**Kick-off: electric crop-spraying drone**

A firm that rents out farm machinery wants an electric multirotor drone that sprays crops. Its customers have fields too wet, steep or small for a tractor. A different crew flies it every week, most with a day's training, and it gets pushed, dropped and hosed down. We plan 200 a year.

**What it must do**
- Lift 50 kg of spray liquid and carry at least 50 litres.
- Fly nine minutes from take-off with a full tank, with a fifth of the charge left.
- Spray at least 12 litres a minute.
- Come down under control, loaded, if one motor stops.

**Size and handling**
- Span in flight, over the propellers: 4.0 m at most.
- Folded for a box trailer: 2.0 × 2.0 m in plan and 1.8 m high. One person folds it without tools.
- Mass without batteries: 50 kg at most, for a two-person lift.

**Hard use**
- A 100 N push on any tip, open or folded.
- A landing at twice the loaded weight.
- IP65, with farm chemicals and daily washing.
- The depot swaps a damaged motor within 45 minutes, with hand tools.

**Batteries**

The firm already owns packs and chargers: 14 cells, 51.8 V, 30 Ah, 9 kg, case 84 × 226 × 274 mm. The pack maker will shape ends and contacts to suit us. A customer must not be able to fit a pack the wrong way round.

**Cost and means**

Parts and our own labour should stay under €9,000 an aircraft, without packs. We are a machining and sheet-metal shop. We have no composite lay-up and will not add one. Tooling may cost €100,000 in all, and no single tool more than €20,000.

The designer's answer:

### What 50 kg of liquid asks for

The budget is 41.7 kg for the aircraft, 18 kg for two packs and 50 kg of liquid. An aluminium structure may bring the aircraft to about 47.2 kg without leads and hoses. These add about 2.8 kg: 21 m of 8 mm² lead at 90 g/m is 1.9 kg, and the rest about 0.9 kg. That makes 50.0 kg (an estimate, to be weighed), so I size for 118 kg, or 1,158 N.

Hover takes about 16.3 kW: 5.75 N·m × 302 rad/s × 8 rotors = 13.9 kW at the shafts, at about 85 % efficiency. With a fifth of the charge kept, one 1,554 Wh pack lasts 4.6 minutes and two last 9.1. So there are two packs.

The load cases are full thrust (255 N a rotor, 1.8 times the weight), 100 N on any tip, and 2,320 N on landing.

### Rotors, arms and folds

| Option | At the brief's limits | Result |
|---|---|---|
| Four rotors | One stopped motor leaves three, which cannot hold the aircraft level without letting it spin | Out |
| Eight in stacked pairs on four arms | A 4 m span allows 1.6 m propellers. A 0.8 m blade of equal section and load bends five times as much as a 0.47 m one, and needs laminate | Out |
| Eight straight arms | An arm at 22.5° leaves the frame 101 mm from its middle line, through the side bay that a 226 mm pack needs | Out |
| Four stems, each forked into two branches | Sides stay free for the packs | Chosen |
| Four folds, on the stems | Folded upright, the branches or motors of neighbouring forks collide, wherever the hinge sits on the stem | Out |
| Eight folds, on the branches | About 1.75 m wide | Chosen |

The motors stand on a 2,636 mm circle, 1,009 mm apart. Propellers of 940 mm leave a 69 mm gap and a span of 3,576 mm.

### The rotor

Hover at 145 N needs 5.75 N·m, against the motor's rated 8.2. Full thrust needs 10, against a peak of 11, which the controller sets. The lower of two 6001 bearings takes the 255 N of lift, against a static rating of about 2.4 kN.

If one motor stops, idling the opposite one would leave four rotors turning one way and two the other, and the aircraft would spin. So the other seven stay on, and the four nearest the stopped one give about 205 N each to keep it level. That takes about 8.1 N·m. A stator 20 mm high holds only 5.5 continuously: hover would use all of it, and motors already hot could then fail one after another. So the stator is 30 mm high, for 5.5 × 30/20 = 8.2 N·m and about 0.33 kg more a motor. The added height lies below, so the propellers fold as they would on the lower motor. The margin is only 1 %, so the aircraft must still land at once, and the rating needs a hot run.

Blades are moulded in glass-filled nylon, up to 6.8 mm thick outside the root. Warm and wet, flutter should begin near 4,650 rpm, against 3,800 at full thrust. This is an estimate, and it needs a spin test.

### From the motor to the centre

- **Branch:** 40 × 1.2 mm tube. Where it leaves its socket, 255 N × 0.642 m over 1,378 mm³ gives 119 N/mm², against about 500. The clock screw's 4.1 mm hole just inside about trebles it locally, so fatigue there has to be tested. Carbon tube would save 0.9 kg in all; the cost aim favours drawn aluminium.
- **Stem:** a bent channel with a 3 mm floor welded in. At the outermost root screws, with their holes taken off, 510 N × 0.938 m over 5,510 mm³ gives 87 N/mm², against about 110 for 6061 as welded. Fatigue of the seams has to be tested.
- **Root:** six spacers stand inside each stem, and twelve M6 screws clamp both plates onto them.

### Folding without tools

Flight puts 255 N × 0.71 m = 181 N·m on each fold. A single latch under the tube, 46 mm from the pin, would carry 3.9 kN on one hook. Instead a sleeve screws 5¾ turns onto an M50 × 2 thread and pulls the two faces together. Its thinnest ring, 54 mm outside and 50.2 mm inside, sees 46 N/mm² from that moment. A spring pawl in its flutes stops it from working loose.

The two hinges of a fork are 79 mm apart and the motors 105 mm across. Each hinge is therefore rolled 15° outward, so that the folded motors miss each other.

Lifting a branch takes about 28 N at the motor. A 4 mm stay then holds it at 88°. A 100 N push at the motor puts 100 × 710 / 37 = 1.9 kN in the stay, and about 280 N/mm² behind its notch. From the end of an upright spray bar, 883 mm up, it is about 350, and the notch's curve raises that some 1.6 times, to 560 against about 500. The 10.4 mm behind the notch must grow, or the stay's 4 mm.

### Tank, packs and spray

The tank holds 51 litres below its neck and rests on two cross rails between the landing frames. The packs slide down guides 20 and 14 mm wide, so they go in one way only.

One pump gives 8 L/min, so there are two. Sixteen size 04 nozzles pass 16 × 1.58 × √(1.1/3) = 15 L/min at 1.1 bar. Suction hose is 12 mm and delivery hose 8 mm, with a loop past each fold, then 6 mm to the nozzles.

Between the plates, walls, sealant and gaskets shut in the busbars and the fused hub board. Each stem carries two pairs of 8 mm² leads, twisted so that their field dies out under the compass. They end in a socket in the fork.

Stators with their magnet rings, controllers, pumps, nozzles, connectors, avionics, camera and radar are bought.

### Materials and processes at 200 a year

| Pieces | Material | Process, and what it asks |
|---|---|---|
| Centre plates, park stays | 7075-T6 | Laser; flat outlines |
| Side walls; end walls, hatch, fork covers | 5052-H32 | Laser; side walls also bent |
| Stems | 6061-T6 | Laser, bent, welded |
| Forks, propeller hubs and straps | 7075-T6 | Milled |
| Fold bases and sockets | 7075-T6 | Turned, then milled |
| Lock sleeves, motor mounts, tube clamps | 6061-T6 | Extruded, then machined; one constant section |
| Branch tubes | 7075-T6 | Drawn tube, sawn and drilled |
| Motor bells and towers; pans | 6061-T6; 3003-H14 | Turned; spun |
| Shafts, blade bushes | Stainless 303 | Turned |
| Blades, stalks, spray bars | PA6-GF30 | Injection moulded; draft, even walls |
| Lamp lenses | PC | Injection moulded |
| Tank | HDPE | Rotationally moulded |
| Canopy | ASA | Vacuum formed; an injection mould this large would break the tool limit |
| Landing frames, rails | 6061-T6 | Tube; frames bent, welded to the side rails, then aged |
| Leg sockets, rail clamps, tank brackets | 6061-T6 | Milled |
| Battery guides | Acetal | Milled |
| Busbars | Copper, tinned | Laser, drilled |

### Assembly and service

Legs and side walls go on the lower plate, then the finished stems, cable lugs and upper plate. Tank and cross rails follow, then folds, branches, power units, spray bars, propellers and canopy.

The upper plate stays on for life. Lugs are reached through four 63 mm ports, and the hub board through a hatch. A landing frame is unscrewed from below, with six screws at the plate and four at its two rail clamps, once its hose ties are cut.

For a motor swap, the lamp comes off and the three phase screws behind it are undone. Four screws from below free the motor, and the propeller moves over with four more. No lead is drawn through the branch.

### Check against the brief

- **50 kg, 50 L:** the tank holds 51 L and thrust is 1.8 times the weight; lift to be flown.
- **Nine minutes:** 9.1 calculated without pumps, avionics or pack sag, so not shown; efficiency and pack voltage at 315 A have to be measured.
- **12 L/min:** 15 calculated; to be tested.
- **One motor stopped:** to be tested; the four hardest-worked motors need 8.1 N·m of a rated 8.2, and thrust suffices for a prompt landing only.
- **Span 4.0 m:** met, 3.58 m.
- **Folded 2.0 × 2.0 × 1.8 m:** met, about 1.75 × 1.75 × 1.6 m with the blades swung down and the bars at any setting.
- **One person, no tools:** to be tried; nothing in it needs a tool, but eight sleeves and eight stays take time.
- **50 kg without packs:** to be weighed; 41.7 kg budgeted, about 50.0 kg estimated with leads and hoses, which leaves nothing to spare. Carbon branch tubes would save 0.9 kg.
- **100 N on any tip:** missed by the sum for the folded stay, whose hook must grow; the rest is to be tested.
- **Landing at twice the weight:** to be tested. With four legs sharing, sideways bending is 579 N × 0.159 m over 770 mm³, or 120 N/mm² in the leg; fore-and-aft bending adds to it. On one skid it doubles to about 240, the yield of 6061-T6, so a thicker leg has to be worked out.
- **IP65, chemicals, washing:** not shown. The motors are open, with 12 inlets and 18 vents each, and their kit has no IP rating yet; its maker must be asked for one. Lenses, seals and hoses have to be soaked in farm chemicals.
- **Motor swap in 45 minutes:** to be timed.
- **Packs one way only:** met; turned round, the pack's 14.6 mm groove stops on the 20 mm guide.
- **€9,000 and tooling:** not costed. Aluminium instead of carbon, moulded blades, extruded mounts and a formed canopy serve them.

design.py (build123d, millimetres) builds the pieces and their assembly, and ends with product, the parts list, where each made piece names the folder of its shop programs. Its other words: bodies: what moves as one, the first standing still; joins: how the copies of a body hold; joints: a tree, each at 0 in the pose drawn; stops: copies that meet at the end of a range; couples: gears, screws, belts and cables; cables: drawn only; order: each copy with the way it comes from, and how far; show: about six seconds of the product at work; beside: lies by the product; limbs: a latch, tab or flap that bends as part of its piece; carries: the load of its use; yearly: how many are made in a year; spec: the ratings, loads, sizes and flows of such a product; drives: what moves each axis; tools: tool points with their payload; balances: it walks, flies, swims or balances. Part 1 of 5:

FILE: design.py
"""Eight-rotor crop sprayer of the 52 litre class (51 below the neck): four forked arms with folding branches, two side packs, sixteen nozzles. The nose points to -Y."""

import functools
import math
from collections import namedtuple

from build123d import *


# A drilled hole: its mouth, its way, and its depth at full size. With tap, d is the thread's size and tap the thread's depth; fine is a pitch other than the coarse one.
Bore = namedtuple("Bore", "at along d depth tap fine", defaults=(0, 0))
UP, DOWN, OUT, IN, SIDES = (0, 0, 1), (0, 0, -1), (1, 0, 0), (-1, 0, 0), (1, -1)
PITCH = {3: 0.5, 4: 0.7, 5: 0.8, 6: 1.0, 8: 1.25, 10: 1.5}
CLEAR = {3: 3.4, 4: 4.5, 5: 5.5, 6: 6.6}
CLINCH = {4: (5.4, 7.9), 5: (6.4, 8.7)}  # self-clinching nuts: hole, body
CAP_HEADS = {3: 5.5, 4: 7, 5: 8.5, 6: 10}  # ISO 4762
LEAD_IN = 0.5


def sin(angle):
    return math.sin(math.radians(angle))


def cos(angle):
    return math.cos(math.radians(angle))


def tan(angle):
    return math.tan(math.radians(angle))


def polar(radius, angle):
    return radius * cos(angle), radius * sin(angle)


def both_sides(half):
    """The corners of an outline from those of its right half."""
    return [*half, *[(-c[0], *c[1:]) for c in reversed(half) if c[0]]]


def four_quarters(quarter):
    """The corners of an outline from those of its front right quarter."""
    return both_sides([*quarter, *[(c[0], -c[1], *c[2:]) for c in reversed(quarter) if c[1]]])


# Layout
MOTOR_R = 1318  # motor circle
MOTOR_ANGLE = 22.5  # each motor, from its stem
FORK_R = 636  # middle of a fork
AXIS_Z = 686  # the branches' axes over the floor
STEM_ANGLES = (45, 135, 225, 315)
REACH_X = MOTOR_R * cos(MOTOR_ANGLE) - FORK_R  # from fork to motor, along and across the stem
REACH_Y = MOTOR_R * sin(MOTOR_ANGLE)
BRANCH_L = math.hypot(REACH_X, REACH_Y)
BRANCH_ANGLE = math.degrees(math.atan2(REACH_Y, REACH_X))
PROP_ANGLES = (106, -4, 4, 62, 116, -12, 17, 67)
BLADE_SWING = (10, -10, -10, 10, -6, 7, -1, 1, 4, -4, 3, -4, 2, -3, 7, -6)
BAR_STEPS = (9, -1, 3, -8, 11, 12, 7, 1)

FRAME_Z = 658  # top of the lower plate
FRAME_H = 54  # room between the plates
PLATE_T = 2.5
PLATE_R = 300  # at a stem's root
PLATE_NOSE = 288
PLATE_HALF = 244
BAY_X = 180  # floor of a battery bay
BAY_Y = 117  # half of its width
DECK_Z = FRAME_Z + FRAME_H + PLATE_T
PLATE_PLAN = [  # front right quarter
    (140, -PLATE_NOSE, 20), (PLATE_R * cos(45) - 28, -PLATE_R * cos(45) - 28, 4), (PLATE_HALF, PLATE_HALF - PLATE_R / cos(45), 4), (PLATE_HALF, -BAY_Y, 6),
    (BAY_X, -BAY_Y, 4),
]
PILLAR_D = 9
PILLAR_THREAD = 10
ROOT_SPOTS = [(r, side * 13) for r in (150, 215, 280) for side in SIDES]  # a stem's screws, along and across it
ROOT_HOLE = 6.2
ROOT_SPACER_D = 11
ROOT_THREAD = 12
END_WALL_Y = 228  # shuts the power bay at nose and tail
END_WALL_T = 1
SEALANT = 0.2  # gap that it fills
REAR_PILLARS = [(x, y) for x in (-62, 62) for y in (112, END_WALL_Y + (END_WALL_T + PILLAR_D) / 2)]
HATCH_PILLARS = [(x, -y) for x, y in REAR_PILLARS]
HATCH_T = 1.5
HATCH_HALF = 90
HATCH_EDGE = 8  # beyond its screws
HATCH_WASHER = (5.3, 10, 1)  # ISO 7089; the hatch stands on four, which set its gasket's squeeze
HATCH_Z = DECK_Z + HATCH_WASHER[2]
HATCH_GASKET = (6, 1.5)  # wide, thick
DECK_WINDOWS = [(x * 104, y * 256, 64, 34) for x in SIDES for y in SIDES]  # outside the end walls, for lightness
WALL_T = 2
WALL_SET = 3  # from the plates' edge
TAB_L = 20
TAB_PLAY = 0.3
WALL_TABS = (-75, 75)
WING_TAB = 150
GUIDE_X = 227  # middle of a fitted pack
GUIDE_WIDTHS = (20, 14)  # latch guide and pack guide; unequal, so that a pack goes in one way only
GUIDE_T = 15
GUIDE_TOP = 52  # over the lower plate
GUIDE_TAIL = 40  # below the lower plate's top; it steadies the pack and carries the latch
GUIDE_STEP = WALL_SET + 0.2  # the shoulder that stands on the lower plate
GUIDE_POINT = (4, 5, 14)  # lead-in across, lead-in along, its height
GUIDE_PLAY = 0.3
GUIDE_SCREWS = (9, 31)  # over the lower plate
GUIDE_SINK = 8  # of their heads
LATCH_DROP = 26  # index plunger, below the lower plate's top
LATCH_D = 10  # M10 x 1
LATCH_THREAD = 17
LATCH_PIN = 5
LATCH_TRAVEL = 5
DECK_HOLE = (0, -85)  # for cables
CAMERA_HOLE = (0, -261)  # for its lead
FUSE_SPOTS = [(-29, -94), (29, -94), (54, -94)]  # in the deck, next to the plus bar: for the two power modules and for the pumps
FUSE_D = 12
FUSE_TAB = (5.5, -18)  # the outgoing one: reach, and height from the deck
FUSE_POST = (2, -34)  # the incoming one, on the axis
LUG_PORTS = [(x * 65, y * 48) for x in SIDES for y in SIDES]  # hand holes in the deck, over the lugs
LUG_PORT_D = 63
FLOOR_HOLE = (0, 150)
GROMMET_HOLE = 30
PUMP_WAYS = [(8, -3, 4.5), (-8, -3, 4.5)]  # through the seal in the floor: x, y and size of each lead
METER_WAYS = [(3.5, 5, 3), (-3.5, 5, 3)]
LEVEL_WAY = (0, -2, 3)
RADAR_WAY = (0, -9.5, 3)
DECK_WAYS = {  # likewise through the seal in the deck
    "outputs": (0, -9.5, 5), "radar": (0, -2, 3), "level": (0, 10.5, 3),
    **{(name, side): (side * x, y, d) for name, x, y, d in (("meter", 4.5, 4.5, 3), ("plus", 7.5, -8.5, 2.5), ("minus", 10.5, -2, 2.5)) for side in SIDES},
}
TANK_SOCKET_Y = 270  # for the tank's leads, under the tail of the lower plate
TANK_SOCKET = (40, 28, 20)  # wide, long, high
TANK_SOCKET_EAR = (27, 3)  # to its screws, thick
TANK_PLUG = (26, 15)  # grip: long, high
TANK_PLUG_NOSE = 12
TANK_PINS = (7, -11.5)  # pitch, and height from the plate
PLUG_BODY = (18, 76, 47)  # under the deck: thick, long, and its foot below the deck's top
PLUG_PLAY = 0.3  # in the deck
PLUG_X = BAY_X - WALL_SET - WALL_T - PLUG_PLAY - PLUG_BODY[0] / 2
PLUG_W = 14  # its head
PLUG_L = 70
PLUG_H = 28
PLUG_FLANGE = (-20.5, 14, 53, 4)  # on the deck: from, to, half length, thick
PLUG_FOOT = (8, 1)  # round each screw: across, high; it sets the gasket's squeeze
PLUG_GASKET_T = 1.5
PLUG_SCREWS = [(-3, side * 46) for side in SIDES]
PLUG_POLES = (-13.5, -29.5)  # plus over minus, on the middle line, so that both plugs are wired alike
PLUG_LINK = -42  # the lead for interlock and pack data
TERMINAL_L = 6
PACK_BLADES = (-24, -16, 3, 16, 24)  # two for each pole, and the key with the interlock and data contacts
PACK_BLADE = (9, 2, 15)  # wide, thick, long
BUSBAR_Y = 45
BUSBAR_L = 196
BUSBAR_W = 20
BUSBAR_T = 6
POST_H = 16  # insulators under the busbars
POST_X = 20
LUG_X = (-90, -72, -54, 54, 72, 90)
FEED_X = 40  # the small lugs
LUG_WASHER = (6.1, 9.9, 1.6)  # DIN 7980
SMALL_WASHER = (4.1, 7, 1.2)  # DIN 7980
TERMINAL_SCREW = (4, 8)  # size and length
HUB_BOARD_Y = -172
HUB_BOARD = (112, 84)
HUB_BOARD_HOLES = [(x, y) for x in (-50, 50) for y in (-36, 36)]
HATCH_WINDOW = (HUB_BOARD[0] + 6, HUB_BOARD[1] + 6)
BOARD_T = 1.6
STANDOFF_H = 8
COMMAND_SOCKETS = [(12, 35), (-12, 35), (-34, 35), (34, 35)]  # on the hub board, for stems 1 to 4
OUTPUT_SOCKET = (0, 18)
SUPPLY_SOCKET = (0, -12)
PUMP_SOCKETS = [(42, -20), (-42, -20)]
PACK_SOCKETS = [(0, 9), (0, 1)]
CANOPY_SCREW_X = 100
CANOPY_SCREW_Z = 674
BLOCK_Y = 274
BLOCK_H = 24
BLOCK_L = 20
GASKET_T = 6
GASKET_SQUEEZE = 2
RIM_Z = DECK_Z + GASKET_T - GASKET_SQUEEZE  # the canopy's rim at the sides
GASKET_W = 9
SKIRT_GAP = 29  # from a stem's middle
CAMERA_W = 88
CAMERA_H = 36
CAMERA_SCREWS = [(-30, -274), (30, -274)]

# Stems and forks
STEM_W = 54
STEM_T = 2
STEM_BEND = 5  # inner radius
FLOOR_T = 3  # the flange in tension
FLOOR_BEND = 8
STEM_TIP_H = 42  # depth at the fork
STEM_ROOT = 130  # inner end
STEM_TAPER = (312, 500)  # where the underside rises
FORK_BACK = 62  # from the fork's middle to its shoulder
STEM_END = FORK_R - FORK_BACK
STEM_TOP = FRAME_Z + FRAME_H
STEM_TIE_R = 440  # hose tie
SEAL_T = 6  # rubber ring at the root
SEAL_W = 6
SEAL_SQUEEZE = 1  # against the plates' edges
FORK_W = 58
FORK_H = 54
FORK_FACE = 36  # from its middle to a branch face
FACE_W = 52
SPIGOT_L = 60
SPIGOT_WALL = 6
SPIGOT_PLAY = 0.25  # for the stem's welding, and filled with epoxy
SPIGOT_W = STEM_W - 2 * STEM_T - 2 * SPIGOT_PLAY
SPIGOT_H = STEM_TIP_H - STEM_T - FLOOR_T - 2 * SPIGOT_PLAY
SPIGOT_Z = STEM_TOP - STEM_T - SPIGOT_PLAY - SPIGOT_H / 2 - AXIS_Z
SPIGOT_WAY = (SPIGOT_W - 2 * SPIGOT_WALL, SPIGOT_H - 6)  # for the leads
FORK_POCKET = (-52, 10, 24)  # back, front, half width
FORK_LEDGE = (12, 20)  # over this height the pocket has this half width, for the threads of the stays
FORK_ROOF = 3
POCKET_R = 8.5
COVER_T = 1.5
COVER_SCREWS = (-57, 22)
STEM_SIDE_SCREWS = (STEM_END - 26, STEM_END - 10)
FORK_BORE = 21  # for a branch's leads
ARM_PLUG = (22, 30, 15)  # grip: long, wide, thick
ARM_PLUG_NOSE = 12
ARM_POLE = 7.5  # plus and minus, from its middle
ARM_CONTACT = 7
ARM_SHELL = 2  # from the plug's nose to its grip
TWIN_X = (-63, -50, -35)  # the socket for both branches: neck and head
TWIN_NECK = (24, 20)  # wide, high
TWIN_HEAD = (34, 32)
TWIN_Y = 8  # each half of it
TWIN_SCREW_X = -28  # through the fork's roof
BUNG_T = 6  # foam that shuts the stem round that socket
BUNG_SQUEEZE = (0.5, 1.5)  # outside, inside
QUAD_R = 4.5  # the four supply leads of a stem lie crosswise and twisted, so that their field dies out under the compass
QUAD_LAY = 80
QUAD_RUN = (300, 540)

# Folds: along the branch from the fork's face; the hinge is rolled outward so that the two motors of a fork miss each other
FOLD_ROLL = 15
JOINT_X = 24  # butt face and pin
PIN_Z = 15  # over the branch's axis
PIN_D = 8
PIN_L = 28
KNUCKLE_R = 6.5
KNUCKLE_BLEND = 2.6
KNUCKLE_STOP = 7  # from the pin to the faces that meet at 90 degrees
KNUCKLE_RAMP = 8  # degrees, from the tongue up to that face
RELIEF_R = 11  # room round the other half's knuckle
TONGUE_W = 15
TONGUE_PLAY = 0.2
FOLD_D = 47.4  # nose of the base and collar of the socket
FLANGE_X = 2
FOLD_THREAD = 50
FOLD_PITCH = 2
THREAD_X = (5, 16.5)  # on the base: from, to; it ends short of the face that stops the fold
THREAD_RELIEF = 3
PILOT_D = 22  # centres the base on the fork
PILOT_L = 3
CABLE_BORE = 16
LINER_WALL = 1  # sleeves that guard the leads on both sides of the hinge
LINER_SET = 0.5  # below the butt faces
BARB = 0.3  # of soft bushes and plugs
O_RING = (43, 1.5)  # bore and cord; it lies in the sleeve's lip, and brakes and wipes over the whole travel
O_RING_X = 43.5
O_RING_SQUEEZE = 0.3
O_RING_GROOVE = 2
FOLD_SCREW_R = 17
FOLD_SCREW_X = 6  # under the heads
COLLAR_X = 39  # the socket's shoulder, on which the sleeve's lip draws
SOCKET_D = 43.5
TUBE_X = 38  # where the tube begins
SOCKET_END = 92
TUBE_D = 40
TUBE_WALL = 1.2
TUBE_END = 50  # from the motor's axis
SLEEVE_D = 57
SLEEVE_X = (2.5, 47)
SLEEVE_MOUTH = 2.5  # plain, ahead of its thread
MOUTH_D = FOLD_THREAD + 0.2
SLEEVE_TRAVEL = 33
SLEEVE_PLAY = 0.05
FLUTES = 12
FLUTE_DEPTH = 1.5
STOP_D = 50
STOP_L = 12
STOP_X = SLEEVE_X[1] + SLEEVE_TRAVEL
STOP_LUG = (16, 38)  # wide, deep
STOP_LUG_R = 2.5
STOP_SCREW_Z = -31
STOP_SLIT = 3
CLOCK_SCREW_L = 8  # it ends flush with the tube's bore
STOP_TOP = TUBE_D / 2 - TUBE_WALL + CLOCK_SCREW_L
STOP_EAR = (12, 35)  # for the stud of a left and of a right branch: wide, and high from the axis
STOP_BLEND = 4.5
CLOCK_HOLE = 4.1
CATCH_T = 0.6  # leaf spring under the socket
CATCH_EAR = 11.5  # up the collar's lug
CATCH_HOLE = 4.2
CATCH_ROOT = 4  # from the collar to its bend
CATCH_REACH = 40  # from the collar to its tip
CATCH_W = (10, 4)  # at root and tip
CATCH_FINGER = 8  # length of the narrow tip
CATCH_PRELOAD = 6  # degrees that it is bent further than it sits
CATCH_LIFT = 4  # degrees, by a finger
TUBE_L = BRANCH_L - TUBE_END - FORK_FACE - TUBE_X
TIE_X = (260, 540)  # hose ties, from the fork's middle

# Park stays: one lies along each flank of a fork. It is swung over onto a stud in the collar of the folded branch, and holds it both ways
PARK_ANGLE = 88  # short of the knuckle's stop, which is then free of load
STAY_PIVOT = (-21, 19)  # x and z on the fork
STAY_T = 4
STAY_EYE = 16
STAY_FRONT = 2  # from its line of load to the edge that passes the fork's shoulder
STAY_HOOK = (5, 14, 7)  # before and behind that line, and beyond the notch
STAY_PLAY = 0.2  # on pivot and stud
WAVE_WASHER = (8.4, 16, 0.5)  # DIN 137, 1.6 high when free
WAVE_GAP = 0.7  # between fork and stay
PIVOT_SCREW = (6, 9, 8, 6, 13, 3.1)  # DIN 923: size and length of thread, shoulder and head
STUD_SCREW = (5, 7, 7, 6, 11, 2.7)  # likewise
SHOULDER_SINK = PIVOT_SCREW[3] - STAY_T - WAVE_GAP

# Motor mounts: about the tube's axis, under the motor's axis
MOUNT_X = (-105, 38)  # from, to
MOUNT_HALF = 22.5
MOUNT_BORE = 39.2
MOUNT_SEAT = 40.2  # bored for the tube
PLATFORM_Z = 25  # under the motor
PLATFORM_HALF = 31
PLATFORM_T = 6
WAIST_X = (-66, -19)  # between clamp and motor the platform's edges are cut away
RIB_Z = -30  # underside of fins and screw ribs
RIB_Y = 17
BELLY = (-48, -22.5, -17, 14)  # under the tube, fins and ribs are cut away: up to x, z in the middle, z at the sides, and from y
MOUNT_CORNER = 5.2  # of these cuts
CLAMP_X = (-104, -68)
CLAMP_GAP = 1  # what the screws can draw up
CLAMP_HALF = 15.5
CLAMP_FLANGE = 4
CLAMP_TOP = 56
CLAMP_SCREW_X = (-98, -74)
SCREW_Y = 27
MOTOR_SCREW_X = 12
LEAD_X = -25.5  # way of the phase leads
LEAD_HOLE = 8  # in tower and pan, one for each lead
LEAD_SLOT = (-31, -15.5, 15.5, 3.2)  # in the mount, wide enough for their lugs: from, to, half width, corner
PHASE_D = 6  # 8 mm2, in silicone
PHASE_PITCH = 11
PHASE_Y = (-PHASE_PITCH, 0, PHASE_PITCH)
LOCATING_X = -59  # two blunt screws that clock the mount on its tube
CONTROLLER_SCREWS = [(-12, -6), (26, -6)]  # x, z, in both flanks
STALK_X = -27
STALK_SCREWS = [(x, side * RIB_Y) for x in (-11, 11) for side in SIDES]
LAMP_SCREWS = [(17, -20), (-17, 20)]
LENS_D = 44
LENS_H = 17
LENS_WALL = 2.2
LENS_FLANGE = 4.4
LENSLETS = (12, 13, 4)  # count, circle and radius of the beads on its face
LAMP_BOARD_D = 42
LAMP_SEAL = (39, 1.5)  # bore and cord of the O-ring between board and mount
LAMP_GAP = LAMP_SEAL[1] - O_RING_SQUEEZE
LAMP_PADS = (2, -2)  # plus, minus

# Motors, 9630 outrunners
PAN_T = 1.5
PAN_FLOOR_R = 36
PAN_R = 49.5
PAN_KNEE = 13  # top of the cone
PAN_TOP = 19
PAN_BEND = 3
TOWER_Z = PLATFORM_Z + PAN_T
TOWER_FLANGE_D = 68
TOWER_FLANGE_T = 6.5
TOWER_D = 36
STATOR_BORE = 33
STATOR_Z = 52
STATOR_H = 30  # for the torque that four motors must hold when another stops
STATOR_D = 96
SLOTS = 36
BEARING_D = 28
BEARING_W = 8
SHAFT_D = 12
BEARING_Z = (38, 78)  # undersides of the two 6001 bearings
BELL_D = 105
BELL_Z = 45  # lower edge
BELL_ROOF = 90  # inside
BELL_RIM = 93.5
BELL_TOP = 97
BELL_FLAT_D = 48
AIR_GAP = 0.4
MAGNET_T = 1.5  # N45SH
MAGNET_W = 6
MAGNETS = 40
YOKE_T = 1.7  # the steel behind the magnets, which carries their flux from pole to pole
RING_D = STATOR_D + 2 * (AIR_GAP + MAGNET_T + YOKE_T)  # magnet ring
SHAFT_HEAD_D = 18
SHAFT_HEAD_H = 4
SPACER_D = 16
SHAFT_DRAW = 0.5  # the shaft ends short of the lower bearing, so that its screw clamps bell, spacers and inner rings
SHAFT_WASHER = (6.4, 17, 3)  # DIN 7349
VENTS = 18  # round the bell's rim
VENT_HOLE = 6
INLETS = 12  # in the pan's cone, which they drain too
INLET_HOLE = 9
INLET_UP = 9  # along the cone

# Propeller hubs
HUB_T = 10
HUB_HALF = 15
HUB_SCREWS = [(x, y) for x in (-10, 10) for y in (-14.5, 14.5)]
BUSH_D = 12
BUSH_BORE = 6.2
BUSH_SEAT = 2  # sunk into the hub
WASHER_D = 26  # friction washers
WASHER_T = 1  # over the root
ROOT_WASHER = (18, WASHER_D, 1.5)  # under it
DAMPER = (BUSH_D, 2.5)  # bore and cord of the greased O-ring inside that washer; it keeps the root up against the strap, as the lift does
ROOT_PLAY = 0.5  # for the scatter of eye and washers, and for the eye's swelling
STRAP_T = 3
STRAP_RIB = 2.5
HUB_TOP = BELL_TOP + HUB_T

# Spray bars
STALK_L = 112
STALK_D = 23
STALK_END_D = 19
STALK_FLANGE = 4
MOULD_WALL = 2.5
DRAFT = 1
NOZZLE_X = 188
BAR_DROP = 48  # from the middle to the nozzles
BAR_W = 21
BAR_DEPTH = 15
BAR_CUP_H = 14
BAR_SLOT = (112, 22, 6)  # in its top: place, long, wide
SPLINES = 24  # between stalk and cup
SPLINE_R = (8.3, 9.3)  # root and tip
SPLINE_L = 5
SPLINE_PLAY = 0.1
STALK_INSERT = (5, 6, 10)  # thread, across, long
TEE_Y = 20
TEE_LUG = 11  # from the tee's screw to its run
NOZZLE_BOSS = 9  # height
HOSE_D = 8  # polyurethane tube, by its outside: from the pumps to the bars
NOZZLE_HOSE = 6  # 4 inside
SUCTION_HOSE = 12
HOSE_GRIP = 14  # depth of a push-in port

# Landing gear
LEG_D = 25
LEG_WALL = 2
RAIL_D = 22
RAIL_WALL = 2
SKID_X = 426
SKID_Z = 21
SKID_CORNER = 613  # where the axes of skid and leg meet
LEG_LEAN = 25  # of a frame, from upright
LEG_ANGLE = 61  # between leg and skid
LEG_BEND = 90
SLEEVE_OD = 2 * SKID_Z  # foam rubber on the skids
SLEEVE_WALL = 8.4
SLEEVE_SLIT = 2  # on the inner side
SKID_SLEEVE = (326, 462)  # from, to
RAIL_Z = 361
CROSS_Y = 298
CROSS_RISE = 28  # cross rail over side rail
CLAMP_W = 46
CLAMP_L = 26
CLAMP_BACK = 15
CLAMP_SCREW = 17
TANK_CLAMP_X = 112
RADAR_CLAMP_X = -46
BRACKET_REACH = 40
BRACKET_T = 7
BRACKET_L = 38
BRACKET_CORNER = 4.5  # inside
CRADLE_H = 10  # up the tank's rounded edge
LEG_WAY = Vector(sin(LEG_ANGLE) * sin(LEG_LEAN), cos(LEG_ANGLE), sin(LEG_ANGLE) * cos(LEG_LEAN))  # of the left front leg
LEG_TILT = math.degrees(math.acos(LEG_WAY.Z))
LEG_FULL = (FRAME_Z - PLATE_T - SKID_Z) / LEG_WAY.Z
LEG_SHORT = 22  # from the plate's underside to the leg's end
LEG_BOLT = 42  # likewise, to its bolt
SOCKET_L = 58
SOCKET_W = 32
SOCKET_SCREWS = [(-26, 0), (37, 23), (37, -23)]  # from below, clear of the leg
SOCKET_FOOT = 7
SOCKET_EAR = 7  # beyond a screw
LEG_TIE_Z = 560  # hose tie
RAIL_UP = (RAIL_Z - SKID_Z) / cos(LEG_LEAN)
RAIL_X = SKID_X - (RAIL_Z - SKID_Z) * tan(LEG_LEAN)
CROSS_Z = RAIL_Z + CROSS_RISE
RAIL_HALF = SKID_CORNER - RAIL_UP / tan(LEG_ANGLE)
CROSS_HALF = RAIL_X + CLAMP_W / 2

# Bought units
PACK = (84, 226, 274)  # thick, long, high
PACK_LID = 22
PACK_POST = 16  # corner ribs and feet
PACK_FOOT = 10
PACK_SHROUD = 3  # wall round its blades
PACK_VOLTS = 58.8  # 14 cells, full
PACK_SPOTS = [(-610, -10, 4), (578, 4, 8)]  # on the floor: x, y, angle
PUMP_X = 142
PUMP_Y = 14
PUMP_FEET = [(x, y) for x in (-40, 40) for y in (-45, 45)]
PUMP_Z = -35
INSERT_FLANGE = 2
INSERT_FLANGE_D = 22
INSERT_D = 9
SENSOR_Y = -50
BREATHER = (60, 0)  # lets the air out of the hump, which stands higher than the neck
BREATHER_HOLE = 12
OUTLET_HOLE = 30
GNSS_R = 499  # on the front right stem

# Canopy: its plan at the skirt's lower edge, and its crown row by row (y, ridge, foot of the ridge, shoulder)
CANOPY_WALL = 2.2
CANOPY_DRAFT = 4
CANOPY_EDGE = 9  # radius round the crown
SKIRT_Z = 653  # lower edge
NOSE_Y = 298
CANOPY_PLAN = [(146, -NOSE_Y, 40), (208, -252, 40), (264, -194, 30), (254, -120, 18), (198, -116, 18), (126, -24, 30)]
CANOPY_ROWS = [
    (-310, 709, 708, 703), (-275, 743, 742, 723), (-235, 760, 759, 726), (-195, 769, 768, 727), (-160, 777, 774, 727), (-125, 799, 781, 729), (-70, 815, 792, 734),
    (0, 828, 802, 743), (70, 832, 805, 751), (135, 829, 802, 752), (195, 815, 791, 743), (255, 788, 770, 730), (310, 748, 740, 718),
]
RIDGE_TOP = 34  # half widths
RIDGE_FOOT = 70
CROWN_HALF = 280

# Tank: its plan level by level (z, and the distances of nose, side and corner from the middle)
TANK_Z = 406
TANK_TOP = 634
TANK_WALL = 3.2
TANK_EDGE = 24  # radius
TANK_CORNER_R = 60
TANK_BLEND = 12
TANK_LEVELS = [(TANK_Z, 298, 250, 346), (502, 310, 249, 330), (TANK_TOP, 252, 222, 222)]
TANK_CORNER_ANGLE = 36
SHOULDER_Z = 530
PACK_Z = SHOULDER_Z + 5  # a fitted pack hangs on its guides, clear of the tank
SHOULDER_X = 172
FILLER_Y = -342
FILLER_Z = 580
FILLER_TILT = 12
FILLER_D = 112
FILLER_HOLE = 76
BULGE_D = 156  # boss under the filler
BULGE_H = 140
SUMP_Z = 376  # the belly between the rails, which brings the fill below the neck to 51 litres
SUMP_HALF = 208
SUMP_FLAT = 80  # half length of its floor
SUMP_SLOPE = 11  # from there to the tank's floor
SUMP_END = 270  # inside the tank
BEAD_Y = 80  # stiffening beads across the top
BEAD_R = 70
BEAD_DEPTH = 4

# Blades: radius, leading edge, trailing edge, pitch angle, thickness
PIVOT_R = 37.5  # blade bolts, from the shaft
PROP_D = 940
ROOT_R = 20
ROOT_L = 24  # where its rim begins to run out into the blade
ROOT_END = 36
ROOT_WEB = 4.5
ROOT_RIM = (4.5, 12)  # wide, high
ROOT_T = 14  # at the eye
EYE_D = 23
BLADE_ROWS = [
    (52, 15, -15, 0, 6.5), (72, 18, -18, 3, 6.5), (98, 24, -26, 12, 6.7), (130, 29, -38, 16, 6.8), (165, 31, -47, 17, 6.8), (195, 30, -45, 16, 6.8),
    (235, 27, -36, 14, 6.7), (300, 23, -27, 11, 6), (375, 18, -19, 9, 4.6), (440, 14, -13, 8, 3), (PROP_D / 2, 6, -11, 8, 2),
]
BLADE_EDGE = 0.9  # thickness at both edges
CAMBER = 0.045  # of the chord


# Holes, each in its piece's coordinates
FOLD_SCREWS = [(FOLD_SCREW_R * sin(a), FOLD_SCREW_R * cos(a)) for a in (90, 145, 215, 270)]
FORK_FACES = [Rot(0, 0, side * BRANCH_ANGLE) * Pos(FORK_FACE, 0, 0) * Rot(-side * FOLD_ROLL, 0, 0) for side in (-1, 1)]
PILLAR_HOLES = [Bore((0, 0, z), way, 5, PILLAR_THREAD + 3, PILLAR_THREAD) for z, way in ((0, UP), (FRAME_H, DOWN))]
ROOT_SPACER_L = FRAME_H - STEM_T - FLOOR_T
ROOT_SPACER_HOLES = [Bore((0, 0, z), way, 6, ROOT_THREAD + 3, ROOT_THREAD) for z, way in ((0, UP), (ROOT_SPACER_L, DOWN))]
STEM_SCREW_HOLES = [Bore((r, side * STEM_W / 2, -STEM_TIP_H / 2), (0, -side, 0), CLEAR[5], STEM_T + 1) for r in STEM_SIDE_SCREWS for side in SIDES]
TWIN_HOLE = Bore((TWIN_SCREW_X, 0, FORK_H / 2), DOWN, CLEAR[4], FORK_ROOF + 0.5)
SPIGOT_HOLES = [
    Bore(tuple(Vector(h.at) + Vector(h.along) * (STEM_T + SPIGOT_PLAY) + Vector(-FORK_R, 0, STEM_TOP - AXIS_Z)), h.along, 5, SPIGOT_WALL + 4, SPIGOT_WALL + 2)
    for h in STEM_SCREW_HOLES
]
FACE_HOLES = [Bore((0, y, z), (-1, 0, 0), 5, 12, 9.5) for y, z in FOLD_SCREWS]
FOLD_SCREW_HOLES = [Bore((JOINT_X, y, z), (-1, 0, 0), d, depth) for y, z in FOLD_SCREWS for d, depth in ((CLEAR[5], JOINT_X + 1), (9.2, JOINT_X - FOLD_SCREW_X))]
PIN_HOLE = Bore((JOINT_X, FOLD_D / 2, PIN_Z), (0, -1, 0), PIN_D - 0.02, FOLD_D - 1.5)
COVER_HOLES = [Bore((x, 0, -FORK_H / 2), UP, 3, 10.5, 8) for x in COVER_SCREWS]
STOP_HOLES = [
    Bore((STOP_L / 2, STOP_LUG[0] / 2, STOP_SCREW_Z), (0, -1, 0), CLEAR[4], STOP_LUG[0] / 2),
    Bore((STOP_L / 2, -STOP_LUG[0] / 2, STOP_SCREW_Z), (0, 1, 0), 4, STOP_LUG[0] / 2 + 1.2, STOP_LUG[0] / 2),
    Bore((STOP_L / 2, 0, STOP_TOP), DOWN, 4, CLOCK_SCREW_L + 1, CLOCK_SCREW_L - 0.5),
]
CLOCK_X = STOP_X + STOP_L / 2
PARKED_COLLAR = Plane(FORK_FACES[1] * Pos(JOINT_X, 0, PIN_Z) * Rot(0, -PARK_ANGLE, 0) * Pos(STOP_X - JOINT_X, 0, -PIN_Z) * Rot(FOLD_ROLL, 0, 0))  # in the fork's coordinates
STUD_WAY = PARKED_COLLAR.to_local_coords(PARKED_COLLAR.origin + (0, -1, 0))  # parked, the stud is square to the stay
STUD_ROOT = Vector(STOP_L / 2 - STUD_WAY.X * (SOCKET_D / 2 + STUD_SCREW[0]), 0, 0)  # where its axis meets the branch's
STUD_SPOT = PARKED_COLLAR.from_local_coords(STUD_ROOT)
STUD_REACH = STUD_SPOT.Y - FORK_W / 2 - STAY_T - 1.5 * WAVE_GAP
STUD_WAYS = [Vector(STUD_WAY.X, side * STUD_WAY.Y, STUD_WAY.Z) for side in (-1, 1)]
STUD_HOLES = [Bore(STUD_ROOT + way * STUD_REACH, -way, STUD_SCREW[0], 14.5, 12.5) for way in STUD_WAYS]
STUD_SEATS = [hole._replace(d=STUD_SCREW[2] + 0.05, depth=SHOULDER_SINK, tap=0) for hole in STUD_HOLES]
PIVOT_HOLES = [Bore((STAY_PIVOT[0], side * FORK_W / 2, STAY_PIVOT[1]), (0, -side, 0), PIVOT_SCREW[0], 13, 11.5) for side in (-1, 1)]
PIVOT_SEATS = [hole._replace(d=PIVOT_SCREW[2] + 0.05, depth=SHOULDER_SINK, tap=0) for hole in PIVOT_HOLES]
STAY_L = math.dist(STAY_PIVOT, (STUD_SPOT.X, STUD_SPOT.Z))
STAY_SWING = 180 - math.degrees(math.atan2(STUD_SPOT.Z - STAY_PIVOT[1], STUD_SPOT.X - STAY_PIVOT[0]))
SOCKET_CLOCK_HOLES = [Bore((CLOCK_X, *polar(SOCKET_D / 2, a)), (0, *polar(-1, a)), CLOCK_HOLE, 4) for a in (90 - FOLD_ROLL, 90 + FOLD_ROLL)]  # for a left and a right branch
MOTOR_SCREWS = [(x * MOTOR_SCREW_X, y * SCREW_Y) for x in SIDES for y in SIDES]
CLAMP_SCREWS = [(x, y * SCREW_Y) for x in CLAMP_SCREW_X for y in SIDES]
MOUNT_TOP_HOLES = [Bore((*p, PLATFORM_Z), DOWN, CLEAR[4], PLATFORM_T + 0.5) for p in MOTOR_SCREWS] + [
    Bore((*p, PLATFORM_Z), DOWN, 4, PLATFORM_T + 2, PLATFORM_T + 1.5)
    for p in CLAMP_SCREWS
]
MOUNT_STALK_HOLES = [Bore((STALK_X + x, y, RIB_Z), UP, 4, 12, 9.5) for x, y in STALK_SCREWS]
MOUNT_LAMP_HOLES = [Bore((MOUNT_X[1], y, z), (-1, 0, 0), 3, 10, 8) for y, z in LAMP_SCREWS]
MOUNT_PILOTS = [Bore((LOCATING_X, side * MOUNT_HALF, 0), (0, -side, 0), 4, 5.5, 4) for side in SIDES]
MOUNT_FLANK_HOLES = [Bore((x, side * MOUNT_HALF, z), (0, -side, 0), CLEAR[3], 5.5) for x, z in CONTROLLER_SCREWS for side in SIDES]
TUBE_HOLES = [
    Bore((CLOCK_X - TUBE_X, 0, TUBE_D / 2), DOWN, CLOCK_HOLE, 4),
    *[Bore((TUBE_L + TUBE_END + LOCATING_X, side * TUBE_D / 2, 0), (0, -side, 0), CLOCK_HOLE, 4) for side in SIDES],
]
PAN_HOLES = [Bore((*p, 0), UP, CLEAR[4], PAN_T + 1) for p in MOTOR_SCREWS] + [Bore((LEAD_X, y, 0), UP, LEAD_HOLE, PAN_T + 1) for y in PHASE_Y]
PAN_SLOPE = math.degrees(math.atan2(PAN_KNEE - PAN_T, PAN_R - PAN_FLOOR_R))
PAN_DRAINS = [
    Bore(
        (*polar(PAN_FLOOR_R + INLET_UP * cos(PAN_SLOPE) + PAN_T * sin(PAN_SLOPE), a), PAN_T + INLET_UP * sin(PAN_SLOPE) - PAN_T * cos(PAN_SLOPE)),
        (*polar(-sin(PAN_SLOPE), a), cos(PAN_SLOPE)), INLET_HOLE, PAN_T + 1,
    )
    for a in range(0, 360, 360 // INLETS)
]
TOWER_HOLES = [
    Bore((*p, TOWER_Z), UP, 4, TOWER_FLANGE_T + 2, TOWER_FLANGE_T + 1.5)
    for p in MOTOR_SCREWS
] + [Bore((LEAD_X, y, TOWER_Z), UP, LEAD_HOLE, TOWER_FLANGE_T + 0.5) for y in PHASE_Y]
SHAFT_TIP = BEARING_Z[0] + SHAFT_DRAW
SHAFT_HOLE = Bore((0, 0, SHAFT_TIP), UP, 6, 52, 12.5)  # drilled on, for lightness
BELL_HOLES = [Bore((*p, BELL_TOP), DOWN, 4, BELL_TOP - BELL_ROOF + 2, BELL_TOP - BELL_ROOF + 1.5) for p in HUB_SCREWS]
HUB_HOLES = [Bore((*p, HUB_T), DOWN, CLEAR[4], HUB_T + 0.5) for p in HUB_SCREWS] + [Bore((side * PIVOT_R, 0, HUB_T), DOWN, 6, HUB_T + 3.6, HUB_T + 2) for side in SIDES]
HUB_PILOT, HUB_SEATS = Bore((0, 0, HUB_T), DOWN, SHAFT_HEAD_D, HUB_T), [Bore((side * PIVOT_R, 0, HUB_T), DOWN, BUSH_D + 0.05, BUSH_SEAT) for side in SIDES]
STRAP_HOLES = [Bore((side * PIVOT_R, 0, STRAP_T), DOWN, BUSH_BORE, STRAP_T + 0.5) for side in SIDES]
SOCKET_WAY = Vector(sin(LEG_TILT), 0, -cos(LEG_TILT))
LEG_SEAT = Bore(SOCKET_WAY * SOCKET_L, -SOCKET_WAY, LEG_D + 0.2, SOCKET_L - LEG_SHORT)
SOCKET_CORE = Bore(SOCKET_WAY * LEG_SHORT, -SOCKET_WAY, LEG_D - 2 * LEG_WALL, LEG_SHORT + 10)  # for lightness
SOCKET_HOLES = [Bore((*p, 0), DOWN, CLEAR[5], SOCKET_FOOT + 0.5) for p in SOCKET_SCREWS]
LEG_BOLT_HOLE = Bore(tuple(SOCKET_WAY * LEG_BOLT + Vector(0, SOCKET_W / 2, 0)), (0, -1, 0), 5.2, SOCKET_W + 1)
CLAMP_HOLES = [Bore((side * CLAMP_SCREW, 0, CLAMP_BACK), DOWN, CLEAR[5], CLAMP_BACK) for side in SIDES]
CROSSING_TOP, CROSSING_TOP_HALF, CROSSING_L = CROSS_RISE + RAIL_D / 2 + 6, 12, 30
CROSSING_HOLES = [Bore((-CLAMP_W / 2, 0, CROSS_RISE), (1, 0, 0), RAIL_D + 0.25, CLAMP_W + 1)] + [
    Bore((side * CLAMP_SCREW, 0, CLAMP_GAP / 2), UP, 5, 14, 11.5)
    for side in SIDES
] + [Bore((0, 0, CROSSING_TOP), DOWN, 5, 11, 8.5)]
CROSS_RAIL_HOLES = [Bore((side * RAIL_X, 0, RAIL_D / 2), DOWN, 5.2, RAIL_WALL + 2) for side in SIDES]
GUIDE_HOLES = [Bore((0, y, GUIDE_T), DOWN, d, depth) for y in GUIDE_SCREWS for d, depth in ((CLEAR[4], GUIDE_T + 0.5), (7.5, GUIDE_SINK))]
LATCH_HOLE = Bore((0, -LATCH_DROP, GUIDE_T), DOWN, LATCH_D, GUIDE_T + 1, GUIDE_T - 0.5, 1)
BUSBAR_HOLES = [Bore((x, 0, BUSBAR_T), DOWN, 6, BUSBAR_T + 2.5, BUSBAR_T + 2) for x in LUG_X] + [
    Bore((side * POST_X, 0, BUSBAR_T), DOWN, CLEAR[5], BUSBAR_T + 0.5)
    for side in SIDES
] + [Bore((side * FEED_X, 0, BUSBAR_T), DOWN, 4, BUSBAR_T + 2, BUSBAR_T + 1.5) for side in SIDES]
SKIRT_IN = (0, -cos(CANOPY_DRAFT), -sin(CANOPY_DRAFT))
SKIRT_SPOT = Vector(0, NOSE_Y - (CANOPY_SCREW_Z - SKIRT_Z) * tan(CANOPY_DRAFT), CANOPY_SCREW_Z)
BLOCK_HOLES = [Bore((0, BLOCK_Y, FRAME_Z), UP, 5, 12, 9.5), Bore(tuple(SKIRT_SPOT + Vector(SKIRT_IN) * CANOPY_WALL), SKIRT_IN, 4, 12, 9.5)]
SKIRT_HOLES = [Bore((x * CANOPY_SCREW_X, y * SKIRT_SPOT.Y, SKIRT_SPOT.Z), (0, y * SKIRT_IN[1], SKIRT_IN[2]), 5, CANOPY_WALL + 2) for x in SIDES for y in SIDES]
BRACKET_HOLES = [
    Bore((side * CLAMP_SCREW, 0, CLAMP_GAP / 2), UP, 5, CLAMP_BACK + 5, CLAMP_BACK + 4.5)
    for side in SIDES
] + [Bore((BRACKET_REACH, 0, CLAMP_BACK - BRACKET_T), UP, CLEAR[5], BRACKET_T + 0.5)]
INSERT_SPOTS = [(x * TANK_CLAMP_X, y * (CROSS_Y - BRACKET_REACH), TANK_Z) for x in SIDES for y in SIDES] + [
    (side * (PUMP_X + x), side * (PUMP_Y + y), SUMP_Z)
    for side in SIDES for x, y in PUMP_FEET
]
FILLER = Pos(0, FILLER_Y, FILLER_Z) * Rot(FILLER_TILT, 0, 0)
TANK_OUTLET, TANK_INLET = Bore((0, 0, SUMP_Z), UP, OUTLET_HOLE, TANK_WALL + 2), Bore(FILLER.position, -Plane(FILLER).z_dir, FILLER_HOLE, TANK_WALL + 2)
TANK_HOLES = [Bore(p, UP, INSERT_D, TANK_WALL + 2) for p in INSERT_SPOTS] + [
    Bore((0, SENSOR_Y, SUMP_Z), UP, 20, TANK_WALL + 2), Bore((*BREATHER, TANK_TOP), DOWN, BREATHER_HOLE, TANK_WALL + 2),
]


def outline(corners, plane=Plane.XY):
    """A face through corners (u, v), or (u, v, radius) where one is rounded."""
    points, edges, ends = [Vector(*c[:2]) for c in corners], [], []
    for k, corner in enumerate(corners):
        at, radius = points[k], corner[2] if len(corner) > 2 else 0
        back, on = (points[k - 1] - at).normalized(), (points[(k + 1) % len(points)] - at).normalized()
        half = back.get_angle(on) / 2
        ends.append(
            (at + back * radius / tan(half), at + (back + on).normalized() * (radius / sin(half) - radius), at + on * radius / tan(half)) if radius else (at, None, at)
        )
    for (_, _, last), (start, middle, end) in zip(ends[-1:] + ends, ends):
        if (start - last).length > 1e-6:
            edges.append(Edge.make_line(last, start))
        if middle is not None:
            edges.append(Edge.make_three_point_arc(start, middle, end))
    face = Face(Wire(edges))
    return plane * (face if face.normal_at().Z > 0 else -face)


def turn(profile, axis=Axis.Z, mode=Mode.ADD):
    """Revolves a profile of (radius, place along the axis) about Z or X."""
    plane = Plane.XZ if axis == Axis.Z else Plane((0, 0, 0), x_dir=(0, 1, 0), z_dir=(0, 0, -1))
    revolve(outline(profile, plane), axis, mode=mode)


def rod(at, along, d, length, mode=Mode.ADD):
    add(Solid.make_cylinder(d / 2, length, Plane(at, z_dir=along)), mode=mode)


def cored(hole):
    """A moulded pilot hole, with draft."""
    add(
        Solid.make_cone(hole.d / 2 + hole.depth * tan(DRAFT) / 3, hole.d / 2 - hole.depth * tan(DRAFT) / 3, hole.depth, Plane(hole.at, z_dir=hole.along)),
        mode=Mode.SUBTRACT,
    )


def block(xs, ys, zs, radius=0, mode=Mode.ADD):
    """A block between limits, with rounded upright edges."""
    (x0, x1), (y0, y1), (z0, z1) = sorted(xs), sorted(ys), sorted(zs)
    extrude(outline([(x0, y0, radius), (x1, y0, radius), (x1, y1, radius), (x0, y1, radius)], Plane.XY.offset(z0)), z1 - z0, mode=mode)


def drill(holes):
    """Plain holes, and tapped ones with the core hole that runs on under the thread."""
    sizes = [(h, d, depth) for h in holes for d, depth in ([(h.d, h.tap), (h.d - (h.fine or PITCH[h.d]), h.depth)] if h.tap else [(h.d, h.depth)])]
    add([Solid.make_cylinder(d / 2, depth, Plane(h.at, z_dir=h.along)) for h, d, depth in sizes], mode=Mode.SUBTRACT)


def inset(corners, by):
    """The corners of a counter-clockwise outline, moved inward."""
    points, moved = [Vector(*c[:2]) for c in corners], []
    for k, corner in enumerate(corners):
        before, after = ((b - a).normalized() for a, b in ((points[k - 1], points[k]), (points[k], points[(k + 1) % len(points)])))
        left = Vector(-before.Y - after.Y, before.X + after.X) * (by / (1 + before.dot(after)))
        moved.append((*tuple(points[k] + left)[:2], *[r - by * math.copysign(1, before.cross(after).Z) for r in corner[2:]]))
    return moved


@functools.cache
def canopy_body(wall=0.0, below=0.0):
    """The canopy as a solid: a drafted skirt under a ridged crown. With wall, the room inside it."""
    plan, top = four_quarters(CANOPY_PLAN), max(row[1] for row in CANOPY_ROWS) + 5
    skirts = [outline(inset(plan, wall + (z - SKIRT_Z) * tan(CANOPY_DRAFT)), Plane.XY.offset(z)) for z in (SKIRT_Z - below, top)]
    sections, floor, sag = [], SKIRT_Z - 40, wall * 1.06
    for y, ridge, foot, shoulder in CANOPY_ROWS:
        flank = [
            (0, ridge), (RIDGE_TOP - 20, ridge - 0.2), (RIDGE_TOP - 8, ridge - 0.6),
            *[
                (RIDGE_TOP + (RIDGE_FOOT - RIDGE_TOP) * part, ridge - 1 - (ridge - foot) * drop)
                for part, drop in ((0, 0.05), (0.25, 0.26), (0.5, 0.5), (0.75, 0.74), (1, 0.95))
            ],
        ]
        wing = [
            (x, foot - (foot - shoulder) * ((x - RIDGE_FOOT) / (CROWN_HALF - RIDGE_FOOT)) ** 1.4 - 1.5)
            for x in (RIDGE_FOOT + 9, RIDGE_FOOT + 24, 125, 170, 225, CROWN_HALF)
        ]
        half = flank + wing
        line = [(-x, z) for x, z in half[:0:-1]] + half
        crown = Edge.make_spline([Vector(x, y, z - sag) for x, z in line], parameters=[x for x, _ in line])
        sides = Wire.make_polygon([crown @ 1, (CROWN_HALF, y, floor), (-CROWN_HALF, y, floor), crown @ 0], close=False)
        sections.append(Face(Wire([crown, *sides.edges()])))
    with BuildPart() as body:
        loft(skirts, ruled=True)
        loft(sections, mode=Mode.INTERSECT)
        fillet(body.faces().sort_by(Axis.Z)[-1].edges(), CANOPY_EDGE - wall)
    return body.part

@functools.cache
def tank_body(wall=0.0):
    """The tank as a solid: a hump between two battery shoulders, sloping ends, the filler boss and the belly. With wall, the room inside it."""
    (z0, *_), (z1, *_), (z2, *_) = TANK_LEVELS
    nx, ny = polar(1, TANK_CORNER_ANGLE)
    plans = [
        four_quarters([((corner - nose * ny) / nx, -nose, TANK_CORNER_R), (half, (half * nx - corner) / ny, TANK_CORNER_R)])
        for _, nose, half, corner in TANK_LEVELS
    ]
    levels = zip(plans, (z0 + wall, z1 - 0.4 * wall, z2 - wall), (wall, wall, 0.45 * wall))
    shoulder = [(SHOULDER_X, SHOULDER_Z, 13), (300, SHOULDER_Z), (300, z2 + 20), (SHOULDER_X - 8, z2 + 20)]
    boss = inset([(-20, -BULGE_H), (FILLER_D / 2 - 14, -BULGE_H, 30), (BULGE_D / 2 + 6, -0.45 * BULGE_H, 50), (FILLER_D / 2, 0, 12), (-20, 0)], wall)
    boss = [(0, boss[0][1]), *boss[1:-1], (0, boss[-1][1])]
    rise = SUMP_Z + (SUMP_END - SUMP_FLAT) * tan(SUMP_SLOPE)
    keel = inset(both_sides([(SUMP_FLAT, SUMP_Z, 60), (SUMP_END, rise), (SUMP_END, rise + 30)]), wall)
    with BuildPart() as belly:
        extrude(outline(keel, Plane.YZ), SUMP_HALF - wall, both=True)
        fillet([edge for edge in belly.edges() if abs(edge.center().X) > 1 and edge.center().Z < rise], TANK_BLEND - wall)
    with BuildPart() as body:
        loft([outline(inset(plan, by), Plane.XY.offset(z)) for plan, z, by in levels], ruled=True)
        for z in (z1, z0, z2):
            fillet(body.edges().filter_by_position(Axis.Z, z - 5, z + 5), TANK_EDGE - wall)
        for side in SIDES:
            extrude(outline([(side * x, *rest) for x, *rest in inset(shoulder, -wall)], Plane.XZ), 450, both=True, mode=Mode.SUBTRACT)
            fillet(body.edges(Select.NEW), TANK_BLEND - wall)
        add(FILLER * Solid.revolve(outline(boss, Plane.XZ), 360, Axis.Z).rotate(Axis.Z, 90))
        fillet(body.edges(Select.NEW), TANK_BLEND + wall)
        add(belly.part)
        fillet(body.edges(Select.NEW), TANK_BLEND + wall)
        for side in SIDES:
            rod((-300, side * BEAD_Y, z2 - BEAD_DEPTH + BEAD_R), (1, 0, 0), 2 * (BEAD_R + wall), 600, Mode.SUBTRACT)
    return body.part


def blade_station(row, across):
    """A point of the blade's mean line, from the trailing edge (0) to the leading edge (1), and half of the thickness there."""
    r, lead, trail, pitch, thick = row
    y, nose = trail + (lead - trail) * across, 1 - across
    camber = CAMBER * (lead - trail) * min(pitch / 8, 1) * 4 * across * (1 - across)
    return Vector(r - PIVOT_R, y, y * tan(pitch) + camber), (BLADE_EDGE + (thick - BLADE_EDGE) * 2.6 * math.sqrt(nose) * (1 - nose)) / 2


def blade_line(row, side):
    """The upper (1), mean (0) or lower (-1) line of a blade section."""
    steps = (0, 0.15, 0.35, 0.55, 0.72, 0.86, 0.95, 1)
    return Edge.make_spline([at + Vector(0, 0, side * half) for at, half in (blade_station(row, s) for s in steps)], parameters=list(range(len(steps))))


def blade_section(row):
    upper, lower = blade_line(row, 1), blade_line(row, -1)
    return Face(Wire([upper, Edge.make_line(upper @ 1, lower @ 1), lower, Edge.make_line(lower @ 0, upper @ 0)]))


# Centre frame
HALF_TURNS = [Rot(0, 0, 0), Rot(0, 0, 180)]
STEMS = [Rot(0, 0, a) for a in STEM_ANGLES]
ROOT_SCREWS = [tuple((stem * Pos(*p)).position)[:2] for stem in STEMS for p in ROOT_SPOTS]
PILLAR_SPOTS = REAR_PILLARS + HATCH_PILLARS
LEG_TOP = Vector(-SKID_X, -SKID_CORNER, SKID_Z) + LEG_WAY * LEG_FULL
LEG_SOCKETS = [half * Location(Plane((LEG_TOP.X, y * LEG_TOP.Y, LEG_TOP.Z), x_dir=(-LEG_WAY.X, -y * LEG_WAY.Y, 0), z_dir=UP)) for half in HALF_TURNS for y in SIDES]
LEG_FRAME = Location(Plane((-SKID_X, 0, SKID_Z), x_dir=(0, 1, 0), z_dir=(cos(LEG_LEAN), 0, -sin(LEG_LEAN))))
LEG_HOLES = [
    Bore(
        tuple(Plane(LEG_FRAME.inverse() * at).from_local_coords(SOCKET_WAY * LEG_BOLT + Vector(0, LEG_D / 2, 0))), tuple(-Plane(LEG_FRAME.inverse() * at).y_dir), 5.2,
        LEG_D + 1,
    )
    for at in LEG_SOCKETS[:2]
]


def centre_plate(holes, windows=()):
    """Both plates have the outline, the holes for pillars and stems, and the slots for the side walls."""
    slots = [(BAY_X - WALL_SET - WALL_T / 2, y) for y in WALL_TABS] + [(PLATE_HALF - WALL_SET - WALL_T / 2, side * WING_TAB) for side in SIDES]
    with BuildPart() as plate:
        with BuildSketch():
            add(outline(four_quarters(PLATE_PLAN)))
            with Locations([(side * x, y) for x, y in slots for side in SIDES]):
                Rectangle(WALL_T + 2 * TAB_PLAY, TAB_L + 2 * TAB_PLAY, mode=Mode.SUBTRACT)
            for x, y, w, h in windows:
                with Locations((x, y)):
                    RectangleRounded(w, h, 3, mode=Mode.SUBTRACT)
        extrude(amount=PLATE_T)
        drill([Bore((x, y, 0), UP, d, PLATE_T) for x, y, d in [(*p, 5.2) for p in PILLAR_SPOTS] + [(*p, ROOT_HOLE) for p in ROOT_SCREWS] + holes])
    return plate.part


SOCKET_NUTS = [tuple((at * Pos(*p)).position)[:2] for at in LEG_SOCKETS for p in SOCKET_SCREWS]
TANK_SOCKET_NUTS = [(side * TANK_SOCKET_EAR[0], TANK_SOCKET_Y) for side in SIDES]
PLUG_NUTS = [(side * (PLUG_X + x), side * y) for side in SIDES for x, y in PLUG_SCREWS]
PLUG_WINDOW = (PLUG_BODY[0] + TERMINAL_L + 2 * PLUG_PLAY, PLUG_BODY[1] + 2 * PLUG_PLAY)


def make_lower_plate():
    fives = [(x * POST_X, y * BUSBAR_Y) for x in SIDES for y in SIDES] + [(x * CANOPY_SCREW_X, y * BLOCK_Y) for x in SIDES for y in SIDES]
    screws = [(*p, CLEAR[5]) for p in fives] + [(*p, CLEAR[4]) for p in CAMERA_SCREWS] + [(x, HUB_BOARD_Y + y, CLEAR[3]) for x, y in HUB_BOARD_HOLES]
    nuts = [(*p, CLINCH[5][0]) for p in SOCKET_NUTS] + [(*p, CLINCH[4][0]) for p in TANK_SOCKET_NUTS]
    return centre_plate([*screws, *nuts, (*FLOOR_HOLE, GROMMET_HOLE)])


def make_upper_plate():
    """It stays on for life: lugs, pack plugs, fuses and hub board are all reached through it."""
    holes = [(*p, d) for spots, d in (((DECK_HOLE, CAMERA_HOLE), GROMMET_HOLE), (FUSE_SPOTS, FUSE_D + 0.2), (LUG_PORTS, LUG_PORT_D), (PLUG_NUTS, CLINCH[4][0])) for p in spots]
    plugs = [(side * (PLUG_X - TERMINAL_L / 2), 0, *PLUG_WINDOW) for side in SIDES]
    return centre_plate(holes, [*plugs, (0, HUB_BOARD_Y, *HATCH_WINDOW), *DECK_WINDOWS])


def make_deck_hatch():
    """It carries the power modules and the bus hub, and lifts off for the hub board and its fuses."""
    ys = [y for _, y in HATCH_PILLARS]
    with BuildPart() as hatch:
        block((-HATCH_HALF, HATCH_HALF), (min(ys) - HATCH_EDGE, max(ys) + HATCH_EDGE), (0, HATCH_T), HATCH_EDGE)
        drill([Bore((*p, 0), UP, CLEAR[5], HATCH_T) for p in HATCH_PILLARS])
    return hatch.part


def make_hatch_gasket():
    (w, length), (wide, thick) = HATCH_WINDOW, HATCH_GASKET
    with BuildPart() as gasket:
        with BuildSketch():
            RectangleRounded(w + 2 * wide, length + 2 * wide, 3 + wide)
            RectangleRounded(w, length, 3, mode=Mode.SUBTRACT)
        extrude(amount=thick)
    return gasket.part


def tapped_post(d, length, holes):
    with BuildPart() as post:
        turn([(0, 0), (d / 2 - LEAD_IN, 0), (d / 2, LEAD_IN), (d / 2, length - LEAD_IN), (d / 2 - LEAD_IN, length), (0, length)])
        drill(holes)
    return post.part


def make_pillar():
    return tapped_post(PILLAR_D, FRAME_H, PILLAR_HOLES)


WING_X = PLATE_HALF - WALL_SET
WING_Y = (PLATE_R - WALL_SET) / cos(45) - WING_X  # where the wing turns in toward the stem
WING_RETURN = (WING_X - WING_Y) * cos(45) - STEM_W / 2 - SEALANT


def make_side_wall():
    """A hat section round the battery bay, with tabs in both plates; its wings reach the stems."""
    web, end, t = BAY_X - WALL_SET, BAY_Y + WALL_SET, WALL_T
    x, y = WING_X - WING_RETURN * cos(45), WING_Y + WING_RETURN * sin(45)
    face = [
        (web, end, t), (WING_X, end, 2 * t), (WING_X, WING_Y, 2 * t), (x, y),
        (x - t * cos(45), y - t * sin(45)), (WING_X - t, WING_Y - t * tan(45 / 2), t), (WING_X - t, end + t, t), (web - t, end + t, 2 * t),
    ]
    with BuildPart() as wall:
        extrude(outline(face + [(x, -y, *r) for x, y, *r in reversed(face)]), FRAME_H)
        for x, y in [(web, y) for y in WALL_TABS] + [(WING_X, side * WING_TAB) for side in SIDES]:
            block((x - t, x), (y - TAB_L / 2, y + TAB_L / 2), (-t, FRAME_H + t))
        drill([Bore((GUIDE_X, side * end, z), (0, side, 0), CLINCH[4][0], t) for side in SIDES for z in GUIDE_SCREWS])
    return wall.part


END_WALL_HALF = END_WALL_Y - END_WALL_T / 2 - (STEM_W / 2 + SEALANT) / cos(45)


def make_end_wall():
    """It stands against two pillars, between two stems."""
    with BuildPart() as wall:
        block((-END_WALL_HALF, END_WALL_HALF), (0, FRAME_H), (-END_WALL_T / 2, END_WALL_T / 2))
    return wall.part


def guide_plan(width):
    across, _, high = GUIDE_POINT
    return outline(both_sides([(width / 2, -GUIDE_TAIL, 2), (width / 2, GUIDE_TOP - high), (width / 2 - across, GUIDE_TOP, 1)]))


GUIDE_RAMP = [(GUIDE_TOP - GUIDE_POINT[2], GUIDE_T), (GUIDE_TOP, GUIDE_T - GUIDE_POINT[1])]


def guide(width, holes):
    """The groove in the pack's end slides on it, and the pack hangs on its top, which is pointed both ways as a lead-in."""
    with BuildPart() as rail:
        extrude(guide_plan(width), GUIDE_T)
        extrude(outline([*GUIDE_RAMP, (GUIDE_TOP, GUIDE_T)], Plane.YZ), width, both=True, mode=Mode.SUBTRACT)
        block((-width, width), (-GUIDE_TAIL, 0), (0, GUIDE_STEP), mode=Mode.SUBTRACT)
        drill(holes)
    return rail.part


def make_latch_guide():
    return guide(GUIDE_WIDTHS[0], [*GUIDE_HOLES, LATCH_HOLE])


def make_pack_guide():
    return guide(GUIDE_WIDTHS[1], GUIDE_HOLES)


def make_busbar():
    with BuildPart() as bar:
        block((-BUSBAR_L / 2, BUSBAR_L / 2), (-BUSBAR_W / 2, BUSBAR_W / 2), (0, BUSBAR_T))
        drill(BUSBAR_HOLES)
    return bar.part


def make_hub_board():
    with BuildPart() as board:
        block((-HUB_BOARD[0] / 2, HUB_BOARD[0] / 2), (-HUB_BOARD[1] / 2, HUB_BOARD[1] / 2), (0, BOARD_T))
        drill([Bore((*p, 0), UP, 3.2, BOARD_T) for p in HUB_BOARD_HOLES])
    return board.part


SKIRT_STEP, NOTCH_HALF, NOTCH_Z = SKIRT_GAP / cos(45), CAMERA_W / 2 + 1, FRAME_Z + CAMERA_H + 1
SKIRT_TRIM = [(100 - SKIRT_STEP, -100), (340 - SKIRT_STEP, -340), (340 - SKIRT_STEP, 340), (100 - SKIRT_STEP, 100)]


def make_canopy():
    """The skirt hangs over the frame at nose and tail; between them it is trimmed to the deck."""
    with BuildPart() as canopy:
        add(canopy_body())
        add(canopy_body(CANOPY_WALL, 5), mode=Mode.SUBTRACT)
        for side in SIDES:
            extrude(outline([(side * x, y) for x, y in SKIRT_TRIM], Plane.XY.offset(SKIRT_Z - 5)), RIM_Z - SKIRT_Z + 5, mode=Mode.SUBTRACT)
        block((-NOTCH_HALF, NOTCH_HALF), (-NOSE_Y - 5, -NOSE_Y + 20), (SKIRT_Z - 5, NOTCH_Z), mode=Mode.SUBTRACT)
        drill(SKIRT_HOLES)
    return canopy.part
